We sell robot kits and spare parts online to hobbyists, schools and university teams. Our customers build walking and gripping robots and want one joint actuator they can use everywhere: a smart robot servo that takes commands over a shared bus, turns an arm to an angle, holds it there and reports its state. The same unit should also turn endlessly, to drive a wheel.

Most returns of such products come from jammed arms, wrong supply voltages and missing fasteners. A jam must not break the unit, any battery our customers own must suit it, and the box must hold what is needed to fasten it to arms, plates and other servos. It must open with a screwdriver.

Our arms are 2.5 mm thick. On the driven side they have a 9 mm centre hole and holes on a 14 mm circle for 2 mm thread-forming screws. On the opposite side, on the same axis, they turn about an M3 screw in a 6.6 mm hole. Everything else fastens with M2 screws. The bus has four wires (ground, supply, transmit, receive) on 2.0 mm pitch plugs rated 2 A a contact, and runs from unit to unit.

| Item | Target or limit |
|---|---|
| Yearly volume | 50,000 |
| Size across the output axis | 50 x 27 mm at most |
| Size along the output axis, without arms and their fasteners | 42 mm at most |
| Mass, without loose parts and harness | 50 g at most |
| Supply | 7.4 V nominal, 7 to 12 V |
| Rated torque | 0.17 N·m, drawing 3.3 W |
| Stall torque at 7.4 V | 1.0 N·m at least |
| Unloaded speed at 7.4 V | 60° in 0.2 s or less |
| Controlled travel | 280° at least |
| Angle step | 0.5° at most |
| Lost motion at the output | 1.5° at most |
| Use | Indoors, 0 to 40 °C, arms of 100 mm |

**Design reasoning**

**Torque and speed from a small motor**

1. *Ratio.* Rated torque holds 0.17 kg on a 100 mm arm, but a stall sizes the teeth. An iron-cored motor of 17 x 16 mm gives 5.5 mN·m at 1.8 A, so 4.9 at the 1.6 A that its driver allows, and 16,400 rpm unloaded. With 95% a mesh, four meshes pass 81%. A stall torque of 1.0 N·m needs at least 1.0 / (0.0049 x 0.81) = 252:1. 60° in 0.2 s is 50 rpm, which allows at most 16,400 x 0.98 / 50 = 321:1. I take 39/8 x 35/8 x 32/8 x 25/8 = 266.6:1.

2. *Four meshes.* Even at 252:1, three equal meshes would need 6.3:1 each. With 8-tooth pinions and the 0.6 module of the last mesh, that wheel is 30 mm across, too wide for a 27 mm body. With four, the output wheel is 15.8 mm.

**Folding the train into 45 mm**

3. *Motor beside the output.* In line, the pivot (3), rear plate (1.3), motor (17.1), deck (1.3) and output stack (20.3) add up to 43 mm, over the limit before sensor or board has a place. So the motor stands parallel to the output, 25 mm away.

4. *Three pins in a zigzag.* In a straight row the gear centres add up to 7.05 + 7.525 + 8 + 9.9 = 32.5 mm, and the case would be about 52 mm long. Folded, they fit in 45 x 24 mm.

5. *A deck with two levels.* The deck lies at 20 mm over the motor and drops to 13.8 mm under the last gear pair, which gives that pair 7.3 mm of shared face.

**Teeth meant to live through a jam**

6. *Materials.* At 1.05 N·m the last mesh carries 1.05 / 0.0075 = 140 N and the third 52 N. The third mesh sees 52 / (3.6 x 0.4 x 0.31) = about 116 MPa. The notch at the tooth root raises that by an estimated factor of 1.38, to 160 MPa. Acetal holds 65, so the second, third and output gears are PPS-GF40, at 190 MPa. These loads are worked back from the output; friction in the train adds up to about 10%, which makes 176 MPa. The first gear carries the motor's full stall torque, 4.9 x 39/8 x 0.95 / 1.4 = 16 N on its small teeth, or about 57 MPa, and 79 with the notch. That is too much for acetal, so this gear is unfilled PEEK. It holds about 100 MPa, at some extra cost, and has no glass to wear the brass motor pinion.

7. *Current limit.* At 12 V the 3.4 ohm winding would draw 3.5 A in a stall. That more than doubles the torque and takes the third mesh to about 255 MPa. Even at 1.8 A, with notch and friction counted, the third wheel would see 176 x 1.8 / 1.6 = 198 of 190 MPa. The driver chip therefore holds 1.6 A at any supply. A stall still puts 1.6² x 3.4 = 8.7 W into the winding, so the firmware must cut off a lasting overload.

8. *Pins held at both ends.* Held by the deck alone, the third pin would see (140 x 3.8 + 52 x 9.8) / 0.33 = about 3,200 MPa. The pins, 1.2 and 1.5 mm, are pressed into the deck, and blind seats in the gear cover back their ends. Those seats have 0.07 mm of play, because two mouldings don't agree on three pin positions to a hundredth.

9. *Backlash.* The last mesh has 0.09 mm, so its flanks touch when the centres close by 0.09 / (2 tan 25°) = 0.097 mm. Centres (0.03), runout (0.03) and cold at 0 °C (about 0.01) use 0.07. The first mesh has only 0.048 / (2 tan 20°) = 0.066 mm, so it may bind: its teeth must be thinned more or its centres held closer. The pins' seats, inspected to zones 0.11 mm wide, need a narrower limit to secure the 0.03. Less backlash would risk binding; this much costs lost motion.

**Output, horn and angle**

10. *Bearings.* The output gear runs on two 6 x 10 x 2.5 ball bearings, 11.9 mm between centres. Moulded bushes would add their running play to the last mesh. The lower bearing sits inside the gear on a hollow spigot, so it takes no height.

11. *Horn.* An acetal disc, 19 mm across, has twelve 1.6 mm holes on the 14 mm circle. An 18-tooth spline and a 2.6 x 8 screw hold it. A 2 x 5 screw through a 2.5 mm arm ends 0.1 mm beyond the horn's 2.4 mm disc and 0.3 mm over the cover.

12. *Sensor.* A counter on the motor would miss the gears' lost motion and forget the angle at switch-off. A hollow endless potentiometer under the output reads the output itself: 333° / 1024 = 0.325° a step. A D-shaped key with two crush ribs turns it without play. There is no stop lug, so the output can turn endlessly, with 27° a turn in which no angle is read.

**Fastening on every side, and room for wires**

13. *Case.* Three PA6-GF30 mouldings meet at 4.5 and 23.5 mm. Four M2 x 20 screws enter from behind.

14. *Pockets.* Six front pockets, 5.5 mm wide, take small joints on M2 x 5 screws. The nuts go in from inside, under 0.8 mm of nylon, so a pull on a joint can't draw them out. In the corners one 6 mm nut takes the case screw from behind and the joint screw from the front, with 0.7 mm between their tips. The side nuts are closed, to keep dust out of the gears. Two servos set against each other have their pocket holes 2 x 2.8 = 5.6 mm apart. A straight joint has a nut at one end and can't be screwed into both, so the box also holds two servo links with a plain hole at each end.

15. *Bus.* Two four-pin sockets in parallel pass the bus on. They are sunk in a rear bay, with a notch at each side for the wires. Seated plugs end 1 mm inside the rear face and the rear pivot stands 3 mm proud, which leaves 4 mm for wires under an arm. Two soldered leads join motor and board. The firmware that takes commands, holds the angle and reports the state isn't in the model yet.

**Making, at 50,000 a year**

- Case parts, servo links, straight and angle joints: injection moulded PA6-GF30, with 0.5° draft on the case walls. Cable guards: unfilled PA6, whose 0.6 mm gate must flex for 1 mm wires.
- Gears, horn and wheel bushing: injection moulded. In the three compound gears, both sets of teeth and the bore lie in one mould half, so they run true.
- Pinion: turned, then hobbed from brass.
- LED window: moulded polycarbonate. Label: die-cut polyester film.
- Board: two-layer FR4, placed and soldered.
- Bought: motor, potentiometer, bearings, pins, nuts, screws, washer, sockets, plugs and wire.

**Assembly and service**

1. Solder sockets, potentiometer and motor leads to the board; test it.
2. Press on the pinion and bond the motor into the middle case.
3. Press in the pins, then the output gear with its lower bearing. Add the first, third and second gears; grease them.
4. Set nuts and outer bearing in the gear cover and close it.
5. Turn over, fit the board on its key, drive two screws and solder the leads to the motor.
6. Fit pivot nut and window to the rear cover; drive the four case screws.
7. Calibrate, fit horn and screw, test, label and pack with the kit.

For service, the four rear screws give access to the board. The gears need the horn off and the gear cover drawn from the shaft.

**Check against the brief**

| Target | Verdict |
|---|---|
| Volume | Moulding suits it, but output isn't shown: mould cavities, assembly time and cost have still to be worked out |
| 50 x 27 mm | Met: 45 x 24 |
| 42 mm along the axis | Met: 37.4, from pivot to horn screw |
| 50 g | Met: about 45 (motor 18, case mouldings about 14) |
| 7 to 12 V | To be tested; the driver's current limit holds the stall torque at any supply. A full three-cell lithium pack gives 12.6 V, which the board's parts must be shown to bear |
| 0.17 N·m at 3.3 W | To be tested; torque alone needs 0.26 of the 0.45 A |
| Stall 1.0 N·m | To be tested with the driver's current limit at the bottom of its tolerance: by calculation 1.05, on an assumed 95% a mesh |
| 60° in 0.2 s | Met by calculation: 0.166 s |
| Travel 280° | Met: 320°, or endless |
| Step 0.5° | Met by calculation: 0.325° with a 10-bit converter |
| Lost motion 1.5° | Missed: thinned teeth alone give about 1.0°, and with play on pins and seats I estimate 1.6 to 2.2°. Closer fits cost more and risk binding: can you accept 2.2°, or 3.8 mm at the end of a 100 mm arm? |
| 0 to 40 °C | Not shown: the last mesh has room, but the first has 0.066 mm for about 0.07 and must be changed; then to be tested |
| Arms, M2 and M3, fasteners in the box | Met: 8 joints, 2 servo links, 4 arm screws, an M3 x 8 screw with washer and bushing, and 16 M2 x 5 screws, two for each pocket and four for the links; all joints, links and cable guards at once would take 22 |
| Bus at 2 A a contact | Met for one stalled unit alone (1.6 A) or four at rated load (1.8 A); missed for one stalled beside one at rated load (1.6 + 0.45 = 2.05 A) and for two stalled on one chain |
| A jam must not break it | Missed until the firmware of the overload cut-off is written, since a lasting stall overheats the motor; heating trials must show how long it may let a stall last. The teeth aren't shown to hold: 160 x 1.1 = 176 of 190 MPa in the third wheel and 79 of about 100 in the first gear rest on an estimated notch and room-temperature strengths, without the motor's heat, repeated jams or the rotor's momentum in a sudden one. With these counted, wider or coarser teeth may be needed. To be tested: the teeth at stall, and the cut-off |
| Opens with a screwdriver | Met for the board; for the gears, horn and cover must also be pulled off light press fits |

Weak spots:

- There is no slip clutch, so a blow on the arm beyond stall torque can strip teeth. What blows must the arm survive? Your answer decides whether a clutch must be added.
- The current limit has little room to stray from 1.6 A: 190 / 176 leaves 8% upward at room temperature before the third wheel is overloaded, and 1.05 / 1.0 leaves 5% downward before the stall torque falls short. Stall tests must prove the third wheel and the first gear, with the driver's current limit at the top of its tolerance.
- The second mesh can lose its tooth overlap briefly under load, which would be heard as noise. If trials confirm it, that mesh needs closer pin fits.
- Two stalled units on one chain draw 3.2 A through 2 A contacts. Each chain needs one electronic 2 A cut-off where it is fed, with a short delay that lets several motors start at once. Its circuit, its delay and its place between battery and first plug have still to be worked out.
- The case is lipped against dust but not sealed.

The model that follows doesn't contain the cut-off for the chain. That holds up its release, and so do the stall tests, the firmware, the first mesh's room, the teeth's hot strength and your answers on lost motion and blows.

design.py (build123d, millimetres) builds the pieces and their assembly, and ends with product, the parts list, where each made piece names the folder of its shop programs. Its other words: bodies: what moves as one, the first standing still; joins: how the copies of a body hold; joints: a tree, each at 0 in the pose drawn; couples: gears, screws, belts and cables; cables: drawn only; order: each copy with the way it comes from, and how far; show: about six seconds of the product at work; beside: lies by the product; yearly: how many are made in a year; spec: the ratings, loads, sizes and flows of such a product; drives: what moves each axis; tools: tool points with their payload; tolerances: datums, sizes and fits that matter, by piece. Part 1 of 2:

FILE: design.py
"""Smart serial bus servo, 45 x 24 x 31 mm, with its kit of joints and screws and its harness.

The servo's own frame: origin on the output axis in the rear face, Z along that axis toward the horn, X along the case.
"""
import math

from build123d import *


# Case
LENGTH, WIDTH, HEIGHT, CORNER = 45, 24, 31, 3.5
NEAR_END = 9.8
FAR_END = NEAR_END - LENGTH
CASE_MID = NEAR_END - LENGTH / 2
REAR_SEAM, FRONT_SEAM = 4.5, 23.5
WALL, PLATE, RIB = 1.4, 1.3, 1.0
DRAFT = 0.5
FRONT_WALL = 1.6  # to the gear chamber, from the widest outline
LIP_WIDTH, LIP_HEIGHT, LIP_PLAY = 0.5, 0.6, 0.1
LEAD_IN = 0.3
EDGE = 0.3
INSIDE_R = 0.4
CRUSH_PLAY, CRUSH_PRESS, CRUSH_RIB = 0.2, 0.09, 0.4  # a ribbed fit: its body is this much under the hole, its ribs this much over

# Gear cover
BEVEL_WIDTH, BEVEL_DROP = 1.9, 1.2
SHELF, RAMP_FOOT, RAMP_TOP = 28.4, -31.4, -26.7
DIMPLE_X, DIMPLE_D, DIMPLE_DEPTH = -28.4, 1, 0.2
HORN_SEAT, HORN_SEAT_R = 29.7, 10.4
POCKET, POCKET_R, POCKET_FLOOR, POCKET_WALL = 5.5, 2, 27.2, 1.2
LEDGE_LENGTH, LEDGE_WIDTH, LEDGE_DROP = 5, 0.7, 0.6
HOLE_INSET = 2.8
HOLE_Y = WIDTH / 2 - HOLE_INSET
SIDE_HOLE_X = -3.7
CORNER_HOLES = [(x, s * HOLE_Y) for x in (FAR_END + HOLE_INSET, NEAR_END - HOLE_INSET) for s in (-1, 1)]
SIDE_HOLES = [(SIDE_HOLE_X, s * HOLE_Y) for s in (-1, 1)]
NUT_Z = 26.4  # top of the six nuts, which take an M2 x 5 joint screw from their pockets with room beyond its tip
CORNER_NUT = (2, 3, 6)  # thread, outside, length; a case screw enters from behind and draws its end onto a seat in the middle case
SIDE_NUT, SIDE_NUT_THREAD, SIDE_BOSS_D = (2, 3, 4), 3.6, 4.8  # its closed end keeps dust out of the gears
COLUMN_R, SCREW_WAY_D = 2.6, 2.3
LABEL_FROM, LABEL_TO, LABEL_WIDTH, LABEL_ARC, LABEL_R, LABEL_T = -25.6, -9.2, 17.6, 11.4, 0.7, 0.2
LABEL_MARGIN = 0.2

# Rear cover
REAR_BEVEL = 1.5
NOTCH_X, NOTCH_WIDTH, NOTCH_FLOOR = -14.1, 5.6, 3.3
BAY_X, BAY, BAY_LENGTH, MOTOR_STOP = -10.8, 10.6, 20, 2.4  # the sunk bay of plugs and wires; the window in its floor is square
GIRDER, GIRDER_X, GIRDER_TOP = (18, 9.4), -12, 6.8  # two ribs that bridge the bay: length, and distance from the middle
HEAD_SEAT, HEAD_ROOM_R, HEAD_WALL = 2.7, 2.2, 0.9
CASE_SCREW_LENGTH = 20  # tightened to 0.06 N m
PIVOT_D, PIVOT_PROUD, PIVOT_BOSS_TOP = 8, 3, 3.2  # takes the wheel bushing on an M3 x 8 screw, and keeps a bracket clear of the wires
PIVOT_NUT = (3, 4, 4)  # thread, outside, length
WINDOW_AT, WINDOW_D, WINDOW_FLANGE, WINDOW_TOP = (-1, 7), 2.6, (4.4, 1), 7.4

# Gear train, 39/8 x 35/8 x 32/8 x 25/8 = 266.6 to 1: module, pinion's teeth, wheel's teeth, pinion's profile shift, dedendum, pressure angle, backlash in modules
# The moulds are corrected until gear centres, bearing seats and the spline hold 0.03 and the gears' bores 0.01; all else holds 0.1
STAGES = [(0.3, 8, 39, 0.4, 1.25, 20, 0.16), (0.35, 8, 35, 0.4, 1.25, 20, 0.16), (0.4, 8, 32, 0.3, 1.22, 25, 0.2), (0.6, 8, 25, 0.3, 1.2, 25, 0.15)]
PINION_ADDENDUM, ROOT_ROUND = 0.9, 0.4  # in modules
PINION_THINNING = [0.08, 0.08, 0.06, 0.06]  # each pinion's share of the backlash, in modules, which leaves a land on its tips; the wheel takes the rest
WHEEL_ADDENDUM = [1, 0.92, 0.95, 0.95]  # in modules; the shortened tips clear the round roots of the moulded pinions
CENTRES = [module * (pinion + wheel) / 2 for module, pinion, wheel, *_ in STAGES]
THIRD_BEARING, SECOND_BEARING = 182, 203  # directions from the output to the third pin, and on to the second
OUTPUT_AT, MOTOR_AT = Vector(0, 0), Vector(-25, 0)
THIRD_AT = OUTPUT_AT + Vector(CENTRES[3], 0).rotate(Axis.Z, THIRD_BEARING)
SECOND_AT = THIRD_AT + Vector(CENTRES[2], 0).rotate(Axis.Z, SECOND_BEARING)
SPAN = MOTOR_AT - SECOND_AT
FOLD = math.degrees(math.acos((CENTRES[1] ** 2 + SPAN.length ** 2 - CENTRES[0] ** 2) / (2 * CENTRES[1] * SPAN.length)))
FIRST_AT = SECOND_AT + SPAN.normalized().rotate(Axis.Z, -FOLD) * CENTRES[1]
FLOAT, END_FLOAT, GEAR_GAP = 0.1, 0.15, 0.3  # a small gap, the float at each end of a gear, and room beside its teeth
PINION_Z, PINION_LENGTH, PINION_BORE = 20.1, 2.4, 1.19  # the bore of a 3/64 inch drill
FIRST_Z, FIRST_FACE, FIRST_HUB_D, FIRST_TOP = 20.3, 1.1, 4.8, 28.8
THIRD_Z, THIRD_WHEEL_Z, THIRD_TOP = 14.1, 21.7, 25.6
SECOND_Z, SECOND_WHEEL_Z, SECOND_TOP = 22, 26.1, 28.8  # its pinion ends clear of the first wheel's teeth, however the two float
OUTPUT_Z, OUTPUT_FACE, OUTPUT_WEB = 14.1, 7.3, 2.4
GEAR_HUB_D, GEAR_RIM, GEAR_WEB = 4.2, 1.4, 1.5
SMALL_PIN, SMALL_PIN_Z = (1.2, 10), 19.8
LARGE_PIN, LARGE_PIN_Z, LARGE_PIN_ROOM = (1.5, 16), 12, 0.7  # the room beyond its end takes the longest pin of ISO 8734
PIN_PLAY, PIN_PRESS = 0.03, 0.01  # each pin also lies between two blind seats
PIN_SEAT_PLAY = 0.07  # the deck places the pins; the gear cover slips over all three and backs their ends
SEAT_POSITION = 0.11  # the limit to which the pins' seats are inspected, in deck and gear cover alike: a zone this wide
PIN_BOSS_D, FIRST_POST_D, SECOND_PAD_D, THIRD_SLEEVE_D = 3.4, 2.8, 2.2, 4

# Deck of the middle case
DECK, WELL, WELL_FLOOR, WELL_X = 20, 13.8, 1.2, -13.4
CRADLE_DEPTH, CRADLE_HALF_WIDTH = 7, 6.5
BOARD_RIB_X, BOARD_RIB_REACH = 2.4, 9.2

# Output shaft, bearings and horn
BEARING_BORE, BEARING_D, BEARING_WIDTH = 6, 10, 2.5  # ball bearing MR106
INNER_RING_D, OUTER_RING_BORE, BEARING_PLAY, BEARING_PRESS = 7.2, 8.8, 0.01, 0.01
OUTER_BEARING_Z, SKIRT_D = 26, 12.4  # the inner bearing lies inside the output gear, on a spigot of the deck
STEM_D, SPIGOT_BORE, NECK_D = 4, 4.4, 6.08
SPLINE_D, SPLINE_ROOT, SPLINE_TEETH, SPLINE_Z, SHAFT_END, SPLINE_PRESS = 5.9, 5.1, 18, 28.6, 31.4, 0.04  # a light press, drawn home by the screw
HORN_SCREW, HORN_PILOT_D, HORN_PILOT_DEPTH = (2.6, 8), 2.1, 9.5
HORN_D, HORN_FACE, HORN_T = 19, 32.5, 2.4
HORN_HOLES, HORN_PCD, HORN_HOLE_D = 12, 14, 1.6  # for 2 x 5 tapping screws through a bracket 2.5 thick
HORN_HUB_D, HORN_HUB_TOP, HORN_BORE_D = 8, 33.8, 6.2
HORN_SOCKET_D, HORN_SCREW_SEAT, HORN_SCREW_WAY = 8.4, 32.2, 2.8
HORN_ANGLE, HORN_SCREW_ANGLE = -9, 35
TRAVEL = 160  # degrees to each side of the middle

# Motor
MOTOR_D, MOTOR_LENGTH, MOTOR_BOSS = 17, 16, (5, 1.1)
MOTOR_PLAY, PILOT_PLAY = 0.1, 0.02  # for the glue in the cradle, and round the boss that centres the pinion
MOTOR_FACE = DECK - PLATE
MOTOR_SHAFT_D, MOTOR_TAG_R, MOTOR_TAG = 1.2, 5.5, (1.6, 0.3, 1.1)
KNURL_D, KNURL_RIDGE, KNURL_RIDGES = 1.26, 0.16, 10

# Board and what stands on it
BOARD_Z, BOARD_T, BOARD_PLAY, BOARD_WING = 9, 1, 0.2, -20.4
BOARD_SCREW, BOARD_SCREW_AT, BOARD_HOLE_D = (2, 6), (-10.3, 7.3), 2.2
BOARD_BOSS_D, BOARD_BOSS_TOP, BOARD_PILOT_D = 4, 16.7, 1.7
SOCKET, SOCKET_MOUTH, SOCKET_Y, SOCKET_ROW = (9.9, 4.5, 6), (8.9, 3.5, 4.8), 2.8, 0.55  # JST PH, B4B-PH-K
PITCH, POLES, SOCKET_PIN, SOCKET_TAIL, SOCKET_DRILL = 2, 4, 0.5, 3.4, 0.75  # JST PH
POT_SIDE, POT_HEIGHT, POT_ROTOR_D = 11, 2.1, 6
KEY_D, KEY_FLAT, KEY_END, KEY_TOP = 4, 1.5, 10.4, 12.8  # the rotor's D-hole, 4 x 3.5, and the output gear's key in it
KEY_CORE_D, KEY_CORE_TOP = 1.7, 20.3
POT_LEG_X, POT_LEG_PITCH, POT_LEG, POT_DRILL = 6.5, 2.5, (0.3, 0.8), 1
LEAD_D, LEAD_PAD, LEAD_DRILL = 0.9, (-18.7, 8.2), 1
SOCKETS = [(BAY_X, s * SOCKET_Y) for s in (-1, 1)]
SOCKET_PINS = [(x + (k - (POLES - 1) / 2) * PITCH, y - SOCKET_ROW) for x, y in SOCKETS for k in range(POLES)]
POT_LEGS = [(POT_LEG_X, k * POT_LEG_PITCH) for k in (-1, 0, 1)]
LEAD_PADS = [(LEAD_PAD[0], s * LEAD_PAD[1]) for s in (-1, 1)]
BOARD_SCREWS = [(BOARD_SCREW_AT[0], s * BOARD_SCREW_AT[1]) for s in (-1, 1)]

# Kit
JOINT_WIDTH, JOINT_T, JOINT_HOLE_D = 5.2, 2.5, 2.2  # fits the case's pockets and an M2 screw
JOINT_HEAD_D, JOINT_SEAT = 3.6, 1.2  # a counterbore sinks the screw's head, so that the horn passes 0.4 over it
JOINT_NUT = (2, 3, 2.5)  # thread, outside, length
STRAIGHT_PITCH = 5.4
LINK_PITCH = 2 * HOLE_INSET  # from pocket to pocket of two servos that touch
SHORT_LEG, LONG_LEG = 5.3, 7.6  # from the outer face of an angle joint to the hole in its other leg
GUARD_SLOT, GUARD_GATE, GUARD_MOUTH, GUARD_BARB = (4, 2.7), 0.6, 1.3, (0.6, 0.35)
WHEEL_FLANGE, WHEEL_BODY, WHEEL_BORE = (9, 1), (6.5, 2.6), 3.2
WASHER = (3.2, 7, 0.5)  # ISO 7089 M3
PLUG, PLUG_FLANGE, PLUG_NOSE, WIRE_D = (9.8, 4.5, 6.8), 1.2, (8.7, 3.3), 1  # JST PH, PHR-4
# Screws: head across, height of its rim, its height, its crown across; length and diameter of the point
TAPPING_2, TAPPING_2_6 = (3.8, 0.96, 1.66, 2.6, 1.6, 0.4), (4.9, 1.25, 2.16, 3.3, 2.08, 0.5)
BLUNT_TAPPING_2 = (*TAPPING_2[:4], 0.4, 1.4)
JIS_PAN_M2, PAN_M2, PAN_M3 = (3.5, 0.55, 1.3, 2.1, 0.24, 1.5), (4, 0.72, 1.6, 2.4, 0.24, 1.5), (5.6, 1.08, 2.4, 3.2, 0.36, 2.3)

ON_END = (Align.CENTER, Align.CENTER, Align.MIN)
BEYOND = 10  # how far a cut runs out of the piece


def level(z):
    return Plane.XY.offset(z)


def bearing(start, end):
    return math.degrees(math.atan2(end.Y - start.Y, end.X - start.X))


def outline(inset=0.0):
    """The case seen along the output axis."""
    with BuildSketch(mode=Mode.PRIVATE) as sketch:
        with Locations((CASE_MID, 0)):
            RectangleRounded(LENGTH - 2 * inset, WIDTH - 2 * inset, CORNER - inset)
    return sketch.sketch


def corners(reach, radius):
    """Four patches that stand in from the case's corners, past the screw holes by reach."""
    with BuildSketch(mode=Mode.PRIVATE) as sketch:
        with Locations([(x + math.copysign(BEYOND / 2 - reach, x), y + math.copysign(BEYOND / 2 - reach, y)) for x, y in CORNER_HOLES]):
            RectangleRounded(BEYOND, BEYOND, radius)
    return sketch.sketch


def pockets(more=0.0):
    """The six joint pockets of the gear cover."""
    with BuildSketch(mode=Mode.PRIVATE) as sketch:
        add(corners(POCKET - HOLE_INSET + more, POCKET_R + more))
        with Locations([(x, math.copysign(WIDTH / 2, y)) for x, y in SIDE_HOLES]):
            RectangleRounded(POCKET + 2 * more, 2 * (POCKET + more), POCKET_R + more)
    return sketch.sketch


def horn_seat(more=0.0):
    """The lower end of the gear cover, round the horn."""
    with BuildSketch(mode=Mode.PRIVATE) as sketch:
        Circle(HORN_SEAT_R + more)
        with Locations((SIDE_HOLE_X, 0)):
            Rectangle(LENGTH, 2 * WIDTH, align=(Align.MIN, Align.CENTER))
    return sketch.sketch


def lip(wall, more=0.0):
    """The tongue on a cover's rim, which stops short of the corner columns."""
    with BuildSketch(mode=Mode.PRIVATE) as sketch:
        add(outline(wall - LIP_WIDTH - more))
        add(outline(wall + 4 * more), mode=Mode.SUBTRACT)
        add(corners(COLUMN_R + 1 - more, 0.5), mode=Mode.SUBTRACT)
    return sketch.sketch


def board_ribs(outer):
    """A rib on each side wall, beside the potentiometer."""
    with BuildSketch(mode=Mode.PRIVATE) as sketch:
        with Locations([(BOARD_RIB_X, s * (BOARD_RIB_REACH + outer) / 2) for s in (-1, 1)]):
            Rectangle(RIB, outer - BOARD_RIB_REACH)
    return sketch.sketch


def board_outline():
    with BuildSketch(mode=Mode.PRIVATE) as sketch:
        add(outline(WALL + BOARD_PLAY))
        with Locations((BOARD_WING, 0)):
            Rectangle(LENGTH, WIDTH, align=(Align.MAX, Align.CENTER), mode=Mode.SUBTRACT)
        add(corners(COLUMN_R + BOARD_PLAY, COLUMN_R), mode=Mode.SUBTRACT)
        with Locations(MOTOR_AT):
            Circle(MOTOR_D / 2 + 2 * BOARD_PLAY, mode=Mode.SUBTRACT)
    return sketch.sketch


def label_outline(more=0.0):
    with BuildSketch(mode=Mode.PRIVATE) as sketch:
        with Locations(((LABEL_FROM + LABEL_TO) / 2, 0)):
            Rectangle(LABEL_TO - LABEL_FROM + 2 * more, LABEL_WIDTH + 2 * more)
        Circle(LABEL_ARC - more, mode=Mode.SUBTRACT)
        fillet(sketch.vertices(), LABEL_R + more)
    return sketch.sketch


def tip_radius(stage):
    module, _, teeth, shift, *_ = STAGES[stage]
    return module * (teeth / 2 + WHEEL_ADDENDUM[stage] - shift)


def root_radius(stage):
    module, _, teeth, shift, dedendum, *_ = STAGES[stage]
    return module * (teeth / 2 - dedendum - shift)


def spur(module, teeth, shift, addendum, dedendum, pressure_angle, thinning):
    """An involute spur gear's section with fully rounded roots, and a tooth on +X."""
    alpha, pitch = math.radians(pressure_angle), module * teeth / 2
    base, root, tip = pitch * math.cos(alpha), pitch + module * (shift - dedendum), pitch + module * (shift + addendum)
    involute = lambda angle: math.tan(angle) - angle
    half = lambda r: (math.pi / 2 + 2 * shift * math.tan(alpha) - thinning) / teeth + involute(alpha) - involute(math.acos(min(base / r, 1)))
    polar = lambda r, angle: (r * math.cos(angle), r * math.sin(angle))
    foot, step = max(base, root + ROOT_ROUND * module), 2 * math.pi / teeth
    flank = [[foot + part * (tip - foot) for part in arc] for arc in ((0, 0.12, 0.35), (0.35, 0.65, 1))]
    with BuildSketch(mode=Mode.PRIVATE) as sketch:
        with BuildLine():
            for turn in (k * step for k in range(teeth)):
                for side in (-1, 1):
                    for radii in flank:
                        ThreePointArc([polar(r, turn + side * half(r)) for r in radii])
                ThreePointArc([polar(tip, turn + side * half(tip)) for side in (-1, 0, 1)])
                ThreePointArc(polar(foot, turn + half(foot)), polar(root, turn + step / 2), polar(foot, turn + step - half(foot)))
        make_face()
    return sketch.sketch


def pinion_teeth(stage):
    module, teeth, _, shift, *form, _ = STAGES[stage]
    return spur(module, teeth, shift, PINION_ADDENDUM, *form, PINION_THINNING[stage])


def wheel_teeth(stage):
    module, _, teeth, shift, *form, backlash = STAGES[stage]
    return spur(module, teeth, -shift, WHEEL_ADDENDUM[stage], *form, backlash - PINION_THINNING[stage])


def spline(more=0.0):
    """The serrations that join output shaft and horn."""
    flank = ((SPLINE_ROOT, -0.38), (SPLINE_D, -0.13), (SPLINE_D, 0.13), (SPLINE_ROOT, 0.38))
    with BuildSketch(mode=Mode.PRIVATE) as sketch:
        Polygon([Vector(d / 2 + more, 0).rotate(Axis.Z, (k + part) * 360 / SPLINE_TEETH) for k in range(SPLINE_TEETH) for d, part in flank], align=None)
    return sketch.sketch


def d_section(less=0.0):
    """The D-hole of the potentiometer's rotor, or a key that is thinner by less."""
    with BuildSketch(mode=Mode.PRIVATE) as sketch:
        Circle((KEY_D - less) / 2)
        with Locations((KEY_FLAT, 0)):
            Rectangle(KEY_D, KEY_D, align=(Align.MIN, Align.CENTER), mode=Mode.SUBTRACT)
    return sketch.sketch


def crush_ribs(hole_d, angles, mouth, end):
    """Narrow ribs that give in a hole and take up its tolerance; they start in a lead-in at Z = mouth."""
    full = mouth + math.copysign(LEAD_IN, end - mouth)
    with BuildPart(mode=Mode.PRIVATE) as ribs:
        boss([(0, 0)], hole_d + CRUSH_PRESS, full, end)
        boss([(0, 0)], hole_d + CRUSH_PRESS, full, mouth, 30)
        with BuildSketch(level(mouth)):
            with Locations([Rot(0, 0, angle) * Pos(hole_d / 2, 0) for angle in angles]):
                Rectangle(2 * CRUSH_RIB, CRUSH_RIB)
        extrude(amount=end - mouth, mode=Mode.INTERSECT)
    add(ribs.part)


def boss(places, d, start, end, draft=0.0, mode=Mode.ADD):
    """Round bosses along Z, d across at start, that narrow by draft on their way to end."""
    with BuildSketch(level(start), mode=Mode.PRIVATE) as sketch:
        with Locations(places):
            Circle(d / 2)
    extrude(sketch.sketch, amount=end - start, taper=draft, mode=mode)


def bore(places, d, mouth, end, draft=0.0, lead_in=0.0):
    """Cored holes along Z, with a chamfer at the mouth."""
    boss(places, d, mouth, end, draft, Mode.SUBTRACT)
    if lead_in:
        boss(places, d + 2 * lead_in, mouth, mouth + math.copysign(1.5 * lead_in, end - mouth), 45, Mode.SUBTRACT)


def bevels(top, drop, width, start):
    """Chamfers both long edges of a face at height top, from X = start to the near end."""
    with BuildSketch(Plane.YZ.offset(start), mode=Mode.PRIVATE) as sketch:
        Polygon((WIDTH / 2 - width, top), (WIDTH / 2 + width, top - 2 * drop), (WIDTH / 2 + width, top), align=None)
        mirror(about=Plane.YZ)
    extrude(sketch.sketch, amount=LENGTH + BEYOND, dir=(1, 0, 0), mode=Mode.SUBTRACT)


def ramp(down=0.0):
    """Cuts the shelf and the ramp at the far end."""
    with BuildSketch(Plane.XZ, mode=Mode.PRIVATE) as sketch:
        with Locations((down / 4, -down)):
            Polygon((FAR_END - BEYOND, SHELF), (RAMP_FOOT, SHELF), (2 * RAMP_TOP - RAMP_FOOT, 2 * HEIGHT - SHELF), (FAR_END - BEYOND, 2 * HEIGHT - SHELF), align=None)
    extrude(sketch.sketch, amount=WIDTH, both=True, mode=Mode.SUBTRACT)


def rims(part, z, d):
    """The round edges of one diameter at one height."""
    return [e for e in part.edges().filter_by(GeomType.CIRCLE) if abs(e.arc_center.Z - z) < 0.01 and abs(2 * e.radius - d) < 0.1]


def make_gear_cover():
    ceiling, seat_ceiling = HEIGHT - LABEL_T - PLATE, HORN_SEAT - PLATE
    bearing_top = OUTER_BEARING_Z + BEARING_WIDTH
    skirt_end = OUTPUT_Z + OUTPUT_FACE + END_FLOAT
    with BuildPart() as chamber:  # the gear chamber
        extrude(level(FRONT_SEAM) * outline(FRONT_WALL), amount=ceiling - FRONT_SEAM, taper=DRAFT)
        fillet(chamber.edges().group_by(Axis.Z)[-1], INSIDE_R)
        ramp(PLATE)
        extrude(level(seat_ceiling) * horn_seat(PLATE), amount=BEYOND, mode=Mode.SUBTRACT)
        extrude(level(POCKET_FLOOR - POCKET_WALL) * pockets(POCKET_WALL), amount=BEYOND, taper=-DRAFT, mode=Mode.SUBTRACT)
        extrude(level(FRONT_SEAM) * corners(COLUMN_R, COLUMN_R), amount=POCKET_FLOOR - FRONT_SEAM, mode=Mode.SUBTRACT)
        boss(SIDE_HOLES, SIDE_BOSS_D, FRONT_SEAM, POCKET_FLOOR, mode=Mode.SUBTRACT)
        boss([SECOND_AT], 2 * (tip_radius(1) + 2 * FLOAT), SECOND_WHEEL_Z, SECOND_TOP + GEAR_GAP)
    with BuildPart() as skirt:  # holds the outer bearing and limits the output gear's end float
        boss([OUTPUT_AT], SKIRT_D, seat_ceiling, skirt_end, DRAFT)
        with Locations(Pos(0, 0, skirt_end) * Rot(0, 0, THIRD_BEARING) * Pos(BEARING_D / 4, 0, 0)):
            Box(BEYOND, 2 * BEYOND, OUTER_BEARING_Z - skirt_end, align=(Align.MIN, Align.CENTER, Align.MIN), mode=Mode.SUBTRACT)
        # A web ties it to the walls of the side pockets
        with Locations((0, 0, OUTER_BEARING_Z)):
            Box(BEARING_D / 2 + END_FLOAT, SKIRT_D - 2 * END_FLOAT, seat_ceiling - OUTER_BEARING_Z, align=(Align.MAX, Align.CENTER, Align.MIN))
    with BuildPart() as cover:
        extrude(level(FRONT_SEAM) * outline(), amount=HEIGHT - FRONT_SEAM, taper=DRAFT)
        ramp()
        bevels(HEIGHT, BEVEL_DROP, BEVEL_WIDTH, FAR_END)
        extrude(level(HORN_SEAT) * horn_seat(), amount=BEYOND, mode=Mode.SUBTRACT)
        bevels(HORN_SEAT, BEVEL_DROP, BEVEL_WIDTH, SIDE_HOLE_X)
        extrude(level(POCKET_FLOOR) * pockets(), amount=BEYOND, taper=-DRAFT, mode=Mode.SUBTRACT)
        fillet([edge for edge in cover.edges() if edge.bounding_box().min.Z > POCKET_FLOOR + FLOAT], EDGE)
        extrude(level(HEIGHT) * label_outline(LABEL_MARGIN), amount=-LABEL_T, mode=Mode.SUBTRACT)
        # A ledge along the inner wall of each corner pocket
        for end, top in ((FAR_END, SHELF), (NEAR_END, HORN_SEAT)):
            with BuildSketch(level(top - LEDGE_DROP)):
                with Locations([(end, s * WIDTH / 2) for s in (-1, 1)]):
                    RectangleRounded(2 * LEDGE_LENGTH, 2 * (POCKET + LEDGE_WIDTH), INSIDE_R)
            extrude(amount=BEYOND, taper=-DRAFT, mode=Mode.SUBTRACT)
        # Dimple in the ramp
        dimple_z = SHELF + (HEIGHT - SHELF) * (DIMPLE_X - RAMP_FOOT) / (RAMP_TOP - RAMP_FOOT)
        with Locations(Pos(DIMPLE_X, 0, dimple_z) * Rot(0, -math.degrees(math.atan2(HEIGHT - SHELF, RAMP_TOP - RAMP_FOOT)), 0)):
            Cone(DIMPLE_D / 2 - 1.5 * DIMPLE_DEPTH, DIMPLE_D / 2 + 1.5 * DIMPLE_DEPTH, 2 * DIMPLE_DEPTH, mode=Mode.SUBTRACT)
        add(chamber.part, mode=Mode.SUBTRACT)
        # Tongue that locates it in the middle case, with a gap at each side nut
        with BuildSketch(level(FRONT_SEAM)):
            add(lip(FRONT_WALL))
            with Locations(SIDE_HOLES):
                Rectangle(SIDE_BOSS_D, SIDE_BOSS_D, mode=Mode.SUBTRACT)
        extrude(amount=-LIP_HEIGHT)
        # Screw holes in the pockets; behind them lie the seats of the nuts
        bore(CORNER_HOLES + SIDE_HOLES, CORNER_NUT[1], FRONT_SEAM, NUT_Z, lead_in=0.15)
        bore(CORNER_HOLES + SIDE_HOLES, JOINT_HOLE_D, POCKET_FLOOR, NUT_Z)
        # Seat of the outer bearing, under a lip that touches its outer ring only
        add(skirt.part)
        bore([OUTPUT_AT], BEARING_D + GEAR_GAP, skirt_end, OUTER_BEARING_Z, DRAFT)
        bore([OUTPUT_AT], BEARING_D - BEARING_PRESS, OUTER_BEARING_Z, bearing_top, lead_in=0.2)
        bore([OUTPUT_AT], OUTER_RING_BORE, HORN_SEAT, bearing_top)
        # Upper seats of the gear pins
        with BuildSketch(level(ceiling)):  # the third pin's sleeve stands clear of the second wheel
            with Locations(THIRD_AT):
                Circle(THIRD_SLEEVE_D / 2)
            with Locations(SECOND_AT):
                Circle(tip_radius(1) + 2 * FLOAT, mode=Mode.SUBTRACT)
        extrude(amount=THIRD_TOP + END_FLOAT - ceiling)
        with Locations(Pos(0, 0, seat_ceiling) * Rot(0, 0, THIRD_BEARING) * Pos(BEARING_D / 2 + 0.5, 0, 0)):
            Box(CENTRES[3] - BEARING_D / 2 - 0.5 - RIB, WALL, seat_ceiling - OUTER_BEARING_Z, align=(Align.MIN, Align.CENTER, Align.MAX))
        bore([THIRD_AT], LARGE_PIN[0] + PIN_SEAT_PLAY, THIRD_TOP + END_FLOAT, LARGE_PIN_Z + LARGE_PIN[1] + LARGE_PIN_ROOM, lead_in=0.2)
        for at, top in ((FIRST_AT, FIRST_TOP), (SECOND_AT, SECOND_TOP)):
            boss([at], PIN_BOSS_D, ceiling, top + END_FLOAT)
            bore([at], SMALL_PIN[0] + PIN_SEAT_PLAY, top + END_FLOAT, SMALL_PIN_Z + SMALL_PIN[1] + END_FLOAT, lead_in=0.15)
    return cover.part


def make_middle_case():
    well_under, cradle_r = WELL - WELL_FLOOR, (MOTOR_D + MOTOR_PLAY) / 2
    first_seat, second_seat, third_seat = (z - END_FLOAT for z in (FIRST_Z + FIRST_FACE, SECOND_Z, THIRD_Z))
    with BuildPart() as bay:  # behind the deck: motor and board
        extrude(level(REAR_SEAM) * outline(WALL), amount=MOTOR_FACE - REAR_SEAM, taper=DRAFT)
        fillet(bay.edges().group_by(Axis.Z)[-1], INSIDE_R)
        with Locations((WELL_X - RIB, 0, well_under)):
            Box(LENGTH, WIDTH, BEYOND, align=(Align.MIN, Align.CENTER, Align.MIN), mode=Mode.SUBTRACT)
        extrude(level(MOTOR_FACE) * corners(COLUMN_R, COLUMN_R), amount=REAR_SEAM - MOTOR_FACE, taper=DRAFT, mode=Mode.SUBTRACT)
        extrude(level(well_under) * board_ribs(WIDTH / 2), amount=BOARD_Z + BOARD_T - well_under, taper=DRAFT, mode=Mode.SUBTRACT)
        # The motor's cradle: a curved wall and a rib at each side
        with BuildSketch(level(MOTOR_FACE)):
            with Locations(MOTOR_AT):
                Circle(cradle_r + RIB)
                Rectangle(MOTOR_D, 2 * CRADLE_HALF_WIDTH, align=(Align.MIN, Align.CENTER), mode=Mode.INTERSECT)
                Rectangle(RIB + FLOAT, WIDTH)
                Circle(cradle_r, mode=Mode.SUBTRACT)
        extrude(amount=-CRADLE_DEPTH, taper=DRAFT, mode=Mode.SUBTRACT)
    with BuildPart() as chamber:  # before the deck: the gears, the last pair in a well
        extrude(level(FRONT_SEAM) * outline(FRONT_WALL), amount=WELL - FRONT_SEAM, taper=DRAFT)
        fillet(chamber.edges().group_by(Axis.Z)[0], INSIDE_R)
        with Locations((WELL_X, 0, DECK)):
            Box(LENGTH, WIDTH, BEYOND, align=(Align.MAX, Align.CENTER, Align.MAX), mode=Mode.SUBTRACT)
        extrude(level(FRONT_SEAM) * corners(COLUMN_R, COLUMN_R), amount=WELL - FRONT_SEAM, taper=-DRAFT, mode=Mode.SUBTRACT)
    with BuildPart() as case:
        extrude(level(REAR_SEAM) * outline(), amount=FRONT_SEAM - REAR_SEAM, taper=DRAFT)
        add([bay.part, chamber.part], mode=Mode.SUBTRACT)
        # Rebates, ways for the case screws, and the seats on which the corner nuts bear
        extrude(level(REAR_SEAM) * lip(WALL, LIP_PLAY), amount=LIP_HEIGHT + FLOAT, mode=Mode.SUBTRACT)
        extrude(level(FRONT_SEAM) * lip(FRONT_WALL, LIP_PLAY), amount=NUT_Z - SIDE_NUT[2] - FLOAT - FRONT_SEAM, mode=Mode.SUBTRACT)  # clears the side nuts too
        bore(CORNER_HOLES, SCREW_WAY_D + 0.2, REAR_SEAM, FRONT_SEAM, DRAFT)
        bore(CORNER_HOLES, CORNER_NUT[1] + 0.4, FRONT_SEAM, NUT_Z - CORNER_NUT[2])
        # Pilot of the motor, and the hollow spigot of the inner bearing with a shoulder for its inner ring
        bore([MOTOR_AT], MOTOR_BOSS[0] + PILOT_PLAY, MOTOR_FACE, DECK, lead_in=LEAD_IN)
        boss([OUTPUT_AT], INNER_RING_D, WELL, OUTPUT_Z)
        boss([OUTPUT_AT], BEARING_BORE + BEARING_PRESS, OUTPUT_Z, OUTPUT_Z + BEARING_WIDTH)
        chamfer(rims(case, OUTPUT_Z + BEARING_WIDTH, BEARING_BORE), 0.2)
        bore([OUTPUT_AT], SPIGOT_BORE, OUTPUT_Z + BEARING_WIDTH, well_under, DRAFT)
        # Bosses to which the board is screwed, on both sides of the sockets
        boss(BOARD_SCREWS, BOARD_BOSS_D, well_under, BOARD_Z + BOARD_T, DRAFT)
        boss(BOARD_SCREWS, BOARD_BOSS_D, WELL, BOARD_BOSS_TOP, DRAFT)
        bore(BOARD_SCREWS, BOARD_PILOT_D, BOARD_Z + BOARD_T, BOARD_BOSS_TOP - RIB, DRAFT, 0.2)
        # Lower seats of the gear pins; the second gear's post has a flat toward the first wheel
        boss([FIRST_AT], FIRST_POST_D, DECK, first_seat)
        boss([SECOND_AT], PIN_BOSS_D, DECK, FIRST_Z + FIRST_FACE)
        with Locations(Pos(SECOND_AT) * Rot(0, 0, bearing(SECOND_AT, FIRST_AT)) * Pos(SECOND_PAD_D / 2 + FLOAT / 2, 0, DECK)):
            Box(RIB, PIN_BOSS_D, second_seat - DECK, align=(Align.MIN, Align.CENTER, Align.MIN), mode=Mode.SUBTRACT)
        boss([SECOND_AT], SECOND_PAD_D, DECK, second_seat)
        boss([THIRD_AT], PIN_BOSS_D, third_seat, LARGE_PIN_Z - RIB)
        bore([FIRST_AT], SMALL_PIN[0] - PIN_PRESS, first_seat, SMALL_PIN_Z, lead_in=0.15)
        bore([SECOND_AT], SMALL_PIN[0] - PIN_PRESS, second_seat, SMALL_PIN_Z, lead_in=0.15)
        bore([THIRD_AT], LARGE_PIN[0] - PIN_PRESS, third_seat, LARGE_PIN_Z, lead_in=0.15)
    return case.part


def make_rear_cover():
    thread, nut_d, nut_length = PIVOT_NUT
    inner, (girder_length, girder_y) = WIDTH / 2 - WALL, GIRDER
    bay_from, bay_to = NOTCH_X - NOTCH_WIDTH / 2 - RIB, BAY_X + BAY / 2 + PLATE
    with BuildPart() as hollow:
        extrude(level(REAR_SEAM) * outline(WALL), amount=PLATE - REAR_SEAM, taper=DRAFT)
        chamfer(hollow.edges().group_by(Axis.Z)[0], REAR_BEVEL / 3)
        extrude(level(REAR_SEAM) * corners(HEAD_ROOM_R + HEAD_WALL, HEAD_ROOM_R + HEAD_WALL), amount=PLATE - REAR_SEAM, taper=-DRAFT, mode=Mode.SUBTRACT)
        # Walls and floor of the bay; its far wall is cut down to a ledge that backs the motor's can
        with Locations((bay_from, 0, 0)):
            Box(bay_to - bay_from, WIDTH, REAR_SEAM, align=(Align.MIN, Align.CENTER, Align.MIN), mode=Mode.SUBTRACT)
        with Locations((bay_from, 0, MOTOR_STOP)):
            Box(BAY, BAY, REAR_SEAM - MOTOR_STOP, align=(Align.MIN, Align.CENTER, Align.MIN))
    with BuildPart() as cover:
        extrude(level(REAR_SEAM) * outline(), amount=-REAR_SEAM, taper=DRAFT)
        chamfer(cover.edges().group_by(Axis.Z)[0], REAR_BEVEL)
        add(hollow.part, mode=Mode.SUBTRACT)
        # Ribs along the side walls, which bridge the bay; they narrow where they pass the tongue
        for outer, top in ((inner + LIP_WIDTH / 2, REAR_SEAM + LIP_HEIGHT), (inner - FLOAT, GIRDER_TOP)):
            with BuildSketch(level(PLATE)):
                with Locations([(GIRDER_X, s * (girder_y + outer) / 2) for s in (-1, 1)]):
                    Rectangle(girder_length, outer - girder_y)
            extrude(amount=top - PLATE, taper=DRAFT)
        # Bay across the back, in which the wires lie, and the window of the two sockets
        with BuildSketch(level(NOTCH_FLOOR)):
            with Locations((BAY_X, 0)):
                RectangleRounded(BAY, BAY_LENGTH, INSIDE_R)
        extrude(amount=-NOTCH_FLOOR, taper=-DRAFT, mode=Mode.SUBTRACT)
        with Locations((BAY_X, 0, NOTCH_FLOOR)):
            Box(BAY, BAY, REAR_SEAM, align=ON_END, mode=Mode.SUBTRACT)
        # A notch at each edge lets the wires out
        with Locations([(NOTCH_X, s * WIDTH / 2, 0) for s in (-1, 1)]):
            Box(NOTCH_WIDTH, 3 * WALL, NOTCH_FLOOR, align=ON_END, mode=Mode.SUBTRACT)
        # Recesses and holes of the case screws
        extrude(level(HEAD_SEAT) * corners(HEAD_ROOM_R, HEAD_ROOM_R), amount=-HEAD_SEAT, mode=Mode.SUBTRACT)
        bore(CORNER_HOLES, SCREW_WAY_D, HEAD_SEAT, REAR_SEAM)
        # Tongue, and posts that back the board's free end
        extrude(level(REAR_SEAM) * lip(WALL), amount=LIP_HEIGHT)
        extrude(level(PLATE) * board_ribs(inner + LIP_WIDTH / 2), amount=REAR_SEAM + LIP_HEIGHT - PLATE, taper=DRAFT)
        extrude(level(PLATE) * board_ribs(inner - FLOAT), amount=BOARD_Z - BOARD_PLAY - PLATE, taper=DRAFT)
        # Rear pivot and LED window
        boss([OUTPUT_AT], PIVOT_D, 0, -PIVOT_PROUD, DRAFT)
        chamfer(rims(cover, -PIVOT_PROUD, PIVOT_D), EDGE)
        boss([OUTPUT_AT], PIVOT_D - 2, PLATE, PIVOT_BOSS_TOP, DRAFT)
        bore([OUTPUT_AT], nut_d, -PIVOT_PROUD, nut_length - PIVOT_PROUD, lead_in=0.2)
        bore([OUTPUT_AT], thread + 0.3, nut_length - PIVOT_PROUD, PIVOT_BOSS_TOP - RIB)
        bore([WINDOW_AT], WINDOW_D, PLATE, 0, lead_in=LEAD_IN)
    return cover.part


def make_led_window():  # a light pipe
    flange_d, flange_t = WINDOW_FLANGE
    with BuildPart() as window:
        boss([(0, 0)], WINDOW_D - CRUSH_PLAY, 0, PLATE)
        crush_ribs(WINDOW_D, range(0, 360, 90), FLOAT, PLATE)
        boss([(0, 0)], flange_d, PLATE, PLATE + flange_t)
        boss([(0, 0)], WINDOW_D + 0.4, PLATE + flange_t, WINDOW_TOP, 2 * DRAFT)
    return window.part


def make_label():
    with BuildPart() as label:
        extrude(label_outline(), amount=LABEL_T)
    return label.part


def make_pinion():
    with BuildPart() as pinion:
        extrude(pinion_teeth(0), amount=PINION_LENGTH)
        bore([(0, 0)], PINION_BORE, 0, PINION_LENGTH, lead_in=FLOAT)
    return pinion.part


def cored_web(stage, hub_d, face, depth):
    """A ring groove between a wheel's hub and its rim, so that it cools evenly."""
    with BuildPart(mode=Mode.PRIVATE) as groove:
        with BuildSketch(level(face)):
            Circle(root_radius(stage) - GEAR_RIM)
            Circle(hub_d / 2, mode=Mode.SUBTRACT)
        extrude(amount=depth, taper=6 * DRAFT)
        fillet(groove.edges().group_by(Axis.Z)[-1 if depth > 0 else 0], INSIDE_R)
    add(groove.part, mode=Mode.SUBTRACT)


def make_first_gear():
    neck, top = THIRD_TOP - FIRST_Z, FIRST_TOP - FIRST_Z
    with BuildPart() as gear:
        extrude(wheel_teeth(0), amount=FIRST_FACE)
        boss([(0, 0)], FIRST_HUB_D, FIRST_FACE, neck, DRAFT)
        fillet(rims(gear, FIRST_FACE, FIRST_HUB_D), EDGE)
        extrude(level(neck) * pinion_teeth(1), amount=top - neck)
        bore([(0, 0)], FIRST_POST_D + 2 * GEAR_GAP, 0, FIRST_FACE, DRAFT)  # room for the pin's seat
        bore([(0, 0)], SMALL_PIN[0] + PIN_PLAY, FIRST_FACE, top, lead_in=0.2)
    return gear.part


def make_second_gear():
    wheel, top = SECOND_WHEEL_Z - SECOND_Z, SECOND_TOP - SECOND_Z
    with BuildPart() as gear:
        extrude(pinion_teeth(2), amount=wheel)
        extrude(level(wheel) * wheel_teeth(1), amount=top - wheel)
        cored_web(1, GEAR_HUB_D, top, wheel + GEAR_WEB - top)
        bore([(0, 0)], SMALL_PIN[0] + PIN_PLAY, 0, top, lead_in=0.15)
    return gear.part


def make_third_gear():
    wheel, top = THIRD_WHEEL_Z - THIRD_Z, THIRD_TOP - THIRD_Z
    with BuildPart() as gear:
        extrude(pinion_teeth(3), amount=wheel)
        extrude(level(wheel) * wheel_teeth(2), amount=top - wheel)
        cored_web(2, GEAR_HUB_D, top, wheel + GEAR_WEB - top)
        bore([(0, 0)], LARGE_PIN[0] + PIN_PLAY, 0, top, lead_in=0.15)
    return gear.part


def make_output_gear():  # it has no stop lug, so that it can turn endlessly
    key_end, key_top, neck_end, splined, end = (z - OUTPUT_Z for z in (KEY_END, KEY_TOP, OUTER_BEARING_Z - FLOAT, SPLINE_Z - FLOAT, SHAFT_END))
    web = OUTPUT_FACE - OUTPUT_WEB
    with BuildPart() as gear:
        extrude(wheel_teeth(3), amount=OUTPUT_FACE)
        # Seat of the inner bearing, with a shoulder for its outer ring; the stem runs on through the spigot
        bore([(0, 0)], BEARING_D - BEARING_PRESS, 0, BEARING_WIDTH, lead_in=0.2)
        bore([(0, 0)], OUTER_RING_BORE, BEARING_WIDTH, web, 6 * DRAFT)
        boss([(0, 0)], STEM_D, web, key_top, DRAFT)
        fillet([edge for edge in gear.edges().filter_by(GeomType.CIRCLE) if abs(edge.arc_center.Z - web) < 0.01], INSIDE_R)
        # Neck, journal and spline
        boss([(0, 0)], NECK_D, OUTPUT_FACE, neck_end, DRAFT)
        fillet(rims(gear, OUTPUT_FACE, NECK_D), EDGE)
        boss([(0, 0)], BEARING_BORE + BEARING_PRESS, neck_end, splined)
        with BuildPart():
            extrude(level(splined) * spline(), amount=end - splined)
            with Locations((0, 0, end)):
                Cone(SPLINE_D / 2 - LEAD_IN + BEYOND, SPLINE_D / 2 - LEAD_IN, BEYOND, align=(Align.CENTER, Align.CENTER, Align.MAX), mode=Mode.INTERSECT)
        bore([(0, 0)], HORN_PILOT_D + FLOAT, end, end - HORN_PILOT_DEPTH, DRAFT, LEAD_IN)
        # Key for the potentiometer: two ribs press its flat on the rotor's, so that the angle is read without play
        extrude(level(key_top) * d_section(CRUSH_PLAY), amount=key_end - key_top)
        chamfer(gear.edges().group_by(Axis.Z)[0], 0.2)
        crush_ribs(KEY_D, (135, 225), key_end + LEAD_IN, key_top)
        bore([(0, 0)], KEY_CORE_D, key_end, KEY_CORE_TOP - OUTPUT_Z, DRAFT)
    return gear.part


def make_inner_ring():  # of the ball bearing
    with BuildPart() as ring:
        boss([(0, 0)], INNER_RING_D, 0, BEARING_WIDTH)
        bore([(0, 0)], BEARING_BORE, 0, BEARING_WIDTH)
        chamfer(rims(ring, 0, BEARING_BORE) + rims(ring, BEARING_WIDTH, BEARING_BORE), FLOAT)
    return ring.part


def make_outer_ring():
    with BuildPart() as ring:
        boss([(0, 0)], BEARING_D, 0, BEARING_WIDTH)
        chamfer(ring.edges().filter_by(GeomType.CIRCLE), FLOAT)
        bore([(0, 0)], OUTER_RING_BORE, 0, GEAR_GAP)
        bore([(0, 0)], OUTER_RING_BORE, BEARING_WIDTH, BEARING_WIDTH - GEAR_GAP)
        bore([(0, 0)], INNER_RING_D + BEARING_PLAY, 0, BEARING_WIDTH)
    return ring.part


def make_horn():
    back, face, top, socket, seat = (z - SPLINE_Z for z in (HORN_FACE - HORN_T, HORN_FACE, HORN_HUB_TOP, SHAFT_END, HORN_SCREW_SEAT))
    with BuildPart() as horn:
        boss([(0, 0)], HORN_D, back, face)
        boss([(0, 0)], HORN_HUB_D, face, top, 6 * DRAFT)
        boss([(0, 0)], HORN_SOCKET_D, back, 0)
        fillet(rims(horn, face, HORN_D) + rims(horn, face, HORN_HUB_D) + rims(horn, back, HORN_SOCKET_D) + list(horn.edges().group_by(Axis.Z)[-1]), EDGE)
        with PolarLocations(HORN_PCD / 2, HORN_HOLES):
            Hole(HORN_HOLE_D / 2)
        chamfer(rims(horn, face, HORN_HOLE_D), FLOAT)
        bore([(0, 0)], HORN_BORE_D, top, seat, 6 * DRAFT)
        bore([(0, 0)], HORN_SCREW_WAY, seat, socket)
        extrude(spline(-SPLINE_PRESS / 2), amount=socket, mode=Mode.SUBTRACT)
        boss([(0, 0)], SPLINE_ROOT + 2 * LEAD_IN, 0, 1.5 * LEAD_IN, 45, Mode.SUBTRACT)
    return horn.part


def make_motor():
    boss_d, boss_height = MOTOR_BOSS
    with BuildPart() as motor:
        boss([(0, 0)], MOTOR_D, 0, -MOTOR_LENGTH)
        fillet(motor.edges().filter_by(GeomType.CIRCLE), 0.5)
        boss([(0, 0)], boss_d, 0, boss_height)
        boss([(0, 0)], boss_d, -MOTOR_LENGTH, -MOTOR_LENGTH - boss_height, 15)
        with Locations([(0, s * MOTOR_TAG_R, -MOTOR_LENGTH) for s in (-1, 1)]):
            Box(*MOTOR_TAG, align=(Align.CENTER, Align.CENTER, Align.MAX))
        bore([(0, 0)], MOTOR_SHAFT_D + 0.02, boss_height, -MOTOR_LENGTH - FLOAT)
    return motor.part


def make_motor_shaft():
    with BuildPart() as shaft:
        boss([(0, 0)], MOTOR_SHAFT_D, -MOTOR_LENGTH, PINION_Z + PINION_LENGTH - MOTOR_FACE)
        chamfer(shaft.edges().group_by(Axis.Z)[-1], FLOAT)
        # A straight knurl, which bites into the pinion
        with BuildSketch(level(PINION_Z - MOTOR_FACE)):
            with PolarLocations((KNURL_D - KNURL_RIDGE) / 2, KNURL_RIDGES):
                RegularPolygon(KNURL_RIDGE / 2, 4)
        extrude(amount=PINION_LENGTH - LEAD_IN)
    return shaft.part

def make_board():  # the sockets stand on its upper side, which faces the rear cover
    with BuildPart() as board:
        extrude(board_outline(), amount=BOARD_T)
        for places, drill in ((SOCKET_PINS, SOCKET_DRILL), (POT_LEGS, POT_DRILL), (LEAD_PADS, LEAD_DRILL), (BOARD_SCREWS, BOARD_HOLE_D)):
            bore([(x, -y) for x, y in places], drill, 0, BOARD_T)
    return board.part


def make_socket():  # JST B4B-PH-K
    height, depth = SOCKET[2], SOCKET_MOUTH[2]
    with BuildPart() as socket:
        Box(*SOCKET, align=ON_END)
        with Locations((0, 0, height - depth)):
            Box(*SOCKET_MOUTH, align=ON_END, mode=Mode.SUBTRACT)
        with Locations((0, -SOCKET[1] / 2, height - depth / 2)):  # the plug's key
            Box(2 * PITCH + 1, SOCKET[1] / 2, depth, align=ON_END, mode=Mode.SUBTRACT)
        with Locations((0, SOCKET_ROW, -SOCKET_TAIL)):
            with GridLocations(PITCH, 0, POLES, 1):
                Box(SOCKET_PIN, SOCKET_PIN, SOCKET_TAIL + height - 1, align=ON_END)
    return socket.part


def make_potentiometer():
    leg_t, leg_width = POT_LEG
    with BuildPart() as pot:
        with BuildSketch():
            RectangleRounded(POT_SIDE, POT_SIDE, 1.5)
        extrude(amount=POT_HEIGHT)
        bore([(0, 0)], POT_ROTOR_D + 0.06, POT_HEIGHT, 0)
        with Locations([(x + leg_t / 2, y, POT_HEIGHT / 2) for x, y in POT_LEGS]):
            Box(POT_LEG_X - POT_SIDE / 2 + 1, leg_width, leg_t, align=(Align.MAX, Align.CENTER, Align.MAX))
            Box(leg_t, leg_width, POT_HEIGHT / 2 + 2 * BOARD_T, align=(Align.MAX, Align.CENTER, Align.MAX))
    return pot.part


def make_potentiometer_rotor():
    with BuildPart() as rotor:
        boss([(0, 0)], POT_ROTOR_D, 2 * FLOAT, POT_HEIGHT)
        extrude(d_section(), amount=POT_HEIGHT, mode=Mode.SUBTRACT)
    return rotor.part


def make_pin(d, length):
    with BuildPart() as pin:
        Cylinder(d / 2, length, align=ON_END)
        chamfer(pin.edges().filter_by(GeomType.CIRCLE), d / 10)
    return pin.part


def make_screw(d, length, form):  # pan head with a cross recess
    head_d, rim, height, crown_d, point, tip_d = form
    with BuildPart() as screw:
        with BuildSketch(Plane.XZ):
            with BuildLine():
                Polyline((crown_d / 2, height), (0, height), (0, -length), (tip_d / 2, -length), (d / 2, point - length), (d / 2, 0), (head_d / 2, 0), (head_d / 2, rim))
                TangentArc((head_d / 2, rim), (crown_d / 2, height), tangent=(0, 1))
            make_face()
        revolve(axis=Axis.Z)
        for turn in (0, 90):
            with BuildSketch(Plane.XZ.rotated((0, 0, turn))):
                Polygon((-d / 2, height), (-d / 6, height / 4), (d / 6, height / 4), (d / 2, height), align=None)
            extrude(amount=d / 8, both=True, mode=Mode.SUBTRACT)
    return screw.part


def make_insert(thread, d, length, blind_depth=None):
    with BuildPart() as insert:
        boss([(0, 0)], d, 0, -length)
        bore([(0, 0)], thread, 0, -(blind_depth or length))
    return insert.part


def make_washer():
    bore_d, d, thickness = WASHER
    with BuildPart() as washer:
        boss([(0, 0)], d, 0, thickness)
        bore([(0, 0)], bore_d, 0, thickness)
    return washer.part


def make_straight_joint():
    with BuildPart() as joint:
        with BuildSketch():
            SlotCenterToCenter(STRAIGHT_PITCH, JOINT_WIDTH)
        extrude(amount=JOINT_T)
        fillet(joint.edges().group_by(Axis.Z)[-1], EDGE)
        bore([(-STRAIGHT_PITCH / 2, 0)], JOINT_HOLE_D, JOINT_T, 0)
        bore([(-STRAIGHT_PITCH / 2, 0)], JOINT_HEAD_D, JOINT_T, JOINT_SEAT)
        bore([(STRAIGHT_PITCH / 2, 0)], JOINT_NUT[1], JOINT_T, 0)
    return joint.part


def make_servo_link():  # joins two servos, with a screw into a pocket of each
    ends = [(s * LINK_PITCH / 2, 0) for s in (-1, 1)]
    with BuildPart() as link:
        with BuildSketch():
            SlotCenterToCenter(LINK_PITCH, JOINT_WIDTH)
        extrude(amount=JOINT_T)
        fillet(link.edges().group_by(Axis.Z)[-1], EDGE)
        bore(ends, JOINT_HOLE_D, JOINT_T, 0)
        bore(ends, JOINT_HEAD_D, JOINT_T, JOINT_SEAT)
    return link.part


def angle_joint(foot, foot_hole_d):
    """An L with round ends: a foot along X, and a leg along Y that carries a nut."""
    half = JOINT_WIDTH / 2
    with BuildPart() as joint:
        with BuildSketch() as section:
            Rectangle(foot + half + 1, JOINT_T, align=Align.MIN)
            Rectangle(JOINT_T, SHORT_LEG + half + 1, align=Align.MIN)
            fillet(section.vertices().sort_by_distance((0, 0, 0))[0], JOINT_T / 2)
        extrude(amount=half, both=True, taper=DRAFT)
        for plane, reach, hole_d in ((Plane.XZ, foot, foot_hole_d), (Plane.YZ, SHORT_LEG, JOINT_NUT[1])):
            with BuildSketch(plane):
                with Locations((reach + half, 0)):
                    RectangleRounded(2 * BEYOND, JOINT_WIDTH, half - 0.5, align=(Align.MAX, Align.CENTER))
                with Locations((reach, 0)):
                    Circle(hole_d / 2, mode=Mode.SUBTRACT)
            extrude(amount=2 * BEYOND, both=True, mode=Mode.INTERSECT)
    return joint.part


def make_long_angle_joint():
    return angle_joint(LONG_LEG, JOINT_NUT[1])


def make_short_angle_joint():
    with BuildPart() as joint:
        add(angle_joint(SHORT_LEG, JOINT_HOLE_D))
        with BuildSketch(Plane.XZ):  # counterbore in the foot's outer face
            with Locations((SHORT_LEG, 0)):
                Circle(JOINT_HEAD_D / 2)
        extrude(amount=JOINT_SEAT - JOINT_T, mode=Mode.SUBTRACT)
    return joint.part


def make_cable_guard():
    barb_width, barb_height = GUARD_BARB
    eye_top = GUARD_SLOT[1] / 2
    throat = eye_top - barb_height
    with BuildPart() as guard:
        with BuildSketch() as section:
            with Locations((-STRAIGHT_PITCH / 2, 0)):
                Circle(JOINT_WIDTH / 2)
                Rectangle(STRAIGHT_PITCH + JOINT_WIDTH / 2, JOINT_WIDTH, align=(Align.MIN, Align.CENTER))
                Circle(JOINT_HOLE_D / 2, mode=Mode.SUBTRACT)
            fillet(section.vertices().group_by(Axis.X)[-1], 0.8)
            # An eye for the four wires: they go in one by one through a funnel, and two barbs keep them in
            with Locations((GUARD_SLOT[0] / 2, 0)):
                RectangleRounded(*GUARD_SLOT, 0.8, mode=Mode.SUBTRACT)
                with Locations((0, throat)):
                    Rectangle(GUARD_GATE + 2 * barb_width, 2 * barb_height, align=(Align.CENTER, Align.MIN))
                Polygon((-GUARD_GATE / 2, throat), (GUARD_GATE / 2, throat), (GUARD_MOUTH / 2, JOINT_WIDTH / 2), (-GUARD_MOUTH / 2, JOINT_WIDTH / 2), align=None, mode=Mode.SUBTRACT)
        extrude(amount=JOINT_T)
        bore([(-STRAIGHT_PITCH / 2, 0)], JOINT_HEAD_D, JOINT_T, JOINT_SEAT)
    return guard.part


def make_wheel_bushing():
    (flange_d, flange_t), (body_d, body_length) = WHEEL_FLANGE, WHEEL_BODY
    with BuildPart() as bushing:
        boss([(0, 0)], flange_d, 0, flange_t)
        boss([(0, 0)], body_d, 0, -body_length)
        fillet(bushing.edges().group_by(Axis.Z)[-1], EDGE)
        bore([(0, 0)], WHEEL_BORE, flange_t, -body_length, lead_in=LEAD_IN)
    return bushing.part


def make_plug():  # JST PHR-4; the wires enter at z = 0
    width, thickness, length = PLUG
    with BuildPart() as plug:
        Box(width, thickness, PLUG_FLANGE, align=ON_END)
        Box(*PLUG_NOSE, length, align=ON_END)
        with Locations((0, PLUG_NOSE[1] / 2, 0)):  # the key
            Box(2 * PITCH + 0.6, thickness - PLUG_NOSE[1], length - SOCKET_MOUTH[2] / 2, align=ON_END)
        with GridLocations(PITCH, 0, POLES, 1):
            Box(WIRE_D + 0.2, WIRE_D + 0.6, PLUG_FLANGE, align=ON_END, mode=Mode.SUBTRACT)
            with Locations((0, -SOCKET_ROW, length - SOCKET_MOUTH[2])):  # ways of the socket's pins
                Box(0.9, 0.9, SOCKET_MOUTH[2], align=ON_END, mode=Mode.SUBTRACT)
            with Locations((0, -PLUG_NOSE[1] / 2, length / 2)):  # the contacts' latch windows
                Box(1.1, 1, 2, align=ON_END, mode=Mode.SUBTRACT)
    return plug.part


def meshed(stage, wheel_at, wheel_angle, pinion_at):
    """The angle at which a stage's pinion stands in the gaps of its wheel."""
    _, pinion, wheel, *_ = STAGES[stage]
    toward = bearing(wheel_at, pinion_at)
    return toward + 180 + ((toward - wheel_angle) * wheel + 180) / pinion


def lying(x, y, heading, rim_d, tip_d, span):
    tilt = math.atan((rim_d - tip_d) / 2 / span)
    return Pos(x, y, rim_d / 2 * math.cos(tilt)) * Rot(0, 0, heading) * Rot(0, math.degrees(tilt) - 90, 0)


def lying_screw(x, y, heading, d, length, form):
    return lying(x, y, heading, form[0], d, length - form[4])


def flat(x, y, heading, z=0.0):
    return Pos(x, y, z) * Rot(0, 0, heading)


def point(x, y, z):
    return list((SERVO * Pos(x, y, z)).position)


def way(x, y, z):
    return [x, -z, y]


SERVO = Pos(0, 0, WIDTH / 2) * Rot(90, 0, 0)
FRONT, REAR, UP = way(0, 0, 1), way(0, 0, -1), [0, 0, 1]
THIRD_ANGLE = meshed(3, OUTPUT_AT, HORN_ANGLE, THIRD_AT)
SECOND_ANGLE = meshed(2, THIRD_AT, THIRD_ANGLE, SECOND_AT)
FIRST_ANGLE = meshed(1, SECOND_AT, SECOND_ANGLE, FIRST_AT)
PINION_ANGLE = meshed(0, FIRST_AT, FIRST_ANGLE, MOTOR_AT)
TURNED_OVER = Rot(180, 0, 0)

STRAIGHT_JOINTS = [flat(-52.8, -39, -18), flat(-81, -6.5, 100)]
LONG_JOINTS = [flat(-89.8, -27, 0, JOINT_WIDTH / 2), flat(-81, -35, -12, JOINT_WIDTH / 2) * TURNED_OVER]
SHORT_JOINTS = [flat(-62.2, -5, 180, JOINT_WIDTH / 2), flat(-56.2, -13.4, 0, JOINT_WIDTH / 2) * TURNED_OVER,
                flat(-49, -28, 0, JOINT_WIDTH / 2), flat(-43, -36.5, 45, JOINT_WIDTH / 2)]
CABLE_GUARDS = [flat(-79.2, -49.2, -95), flat(-88.5, -15.5, -10)]
SERVO_LINKS = [flat(-62, -50, 25), flat(-46, -49, -60)]
JOINT_NUTS = [
    *[place * Pos(STRAIGHT_PITCH / 2, 0, JOINT_T) for place in STRAIGHT_JOINTS],
    *[place * Pos(LONG_LEG, 0, 0) * Rot(90, 0, 0) for place in LONG_JOINTS],
    *[place * Pos(0, SHORT_LEG, 0) * Rot(0, -90, 0) for place in LONG_JOINTS + SHORT_JOINTS],
]
JOINT_SCREWS = [(-88.6, -44.5, 60), (-87, -36, -5), (-78.8, -60, -35), (-73.2, -12.5, 50), (-80, -17.5, 80), (-60.6, -34.5, 50),
                (-64.6, -29, 165), (-61, -15.5, -55), (-51, -32.5, 175), (-82.5, -22, 5), (-53, -9, 10), (-77, -29, 10),
                (-72, -52, 95), (-54, -52, 90), (-55, -60, 20), (-46, -59, -30)]
BRACKET_SCREWS = [(-65, -18, 150), (-57.5, -27.8, 0), (-44.5, -22, 20), (-51.2, -20.5, -95)]
WHEEL_SCREW, WHEEL_WASHER, WHEEL_BUSHING = (-62, -23.4, -2), (-69.8, -23, 0), (-64.9, -60, 245)

PLUG_LEAN = 40
PLUG_RISE = PLUG[0] / 2 * math.cos(math.radians(PLUG_LEAN)) + PLUG[1] / 2 * math.sin(math.radians(PLUG_LEAN))
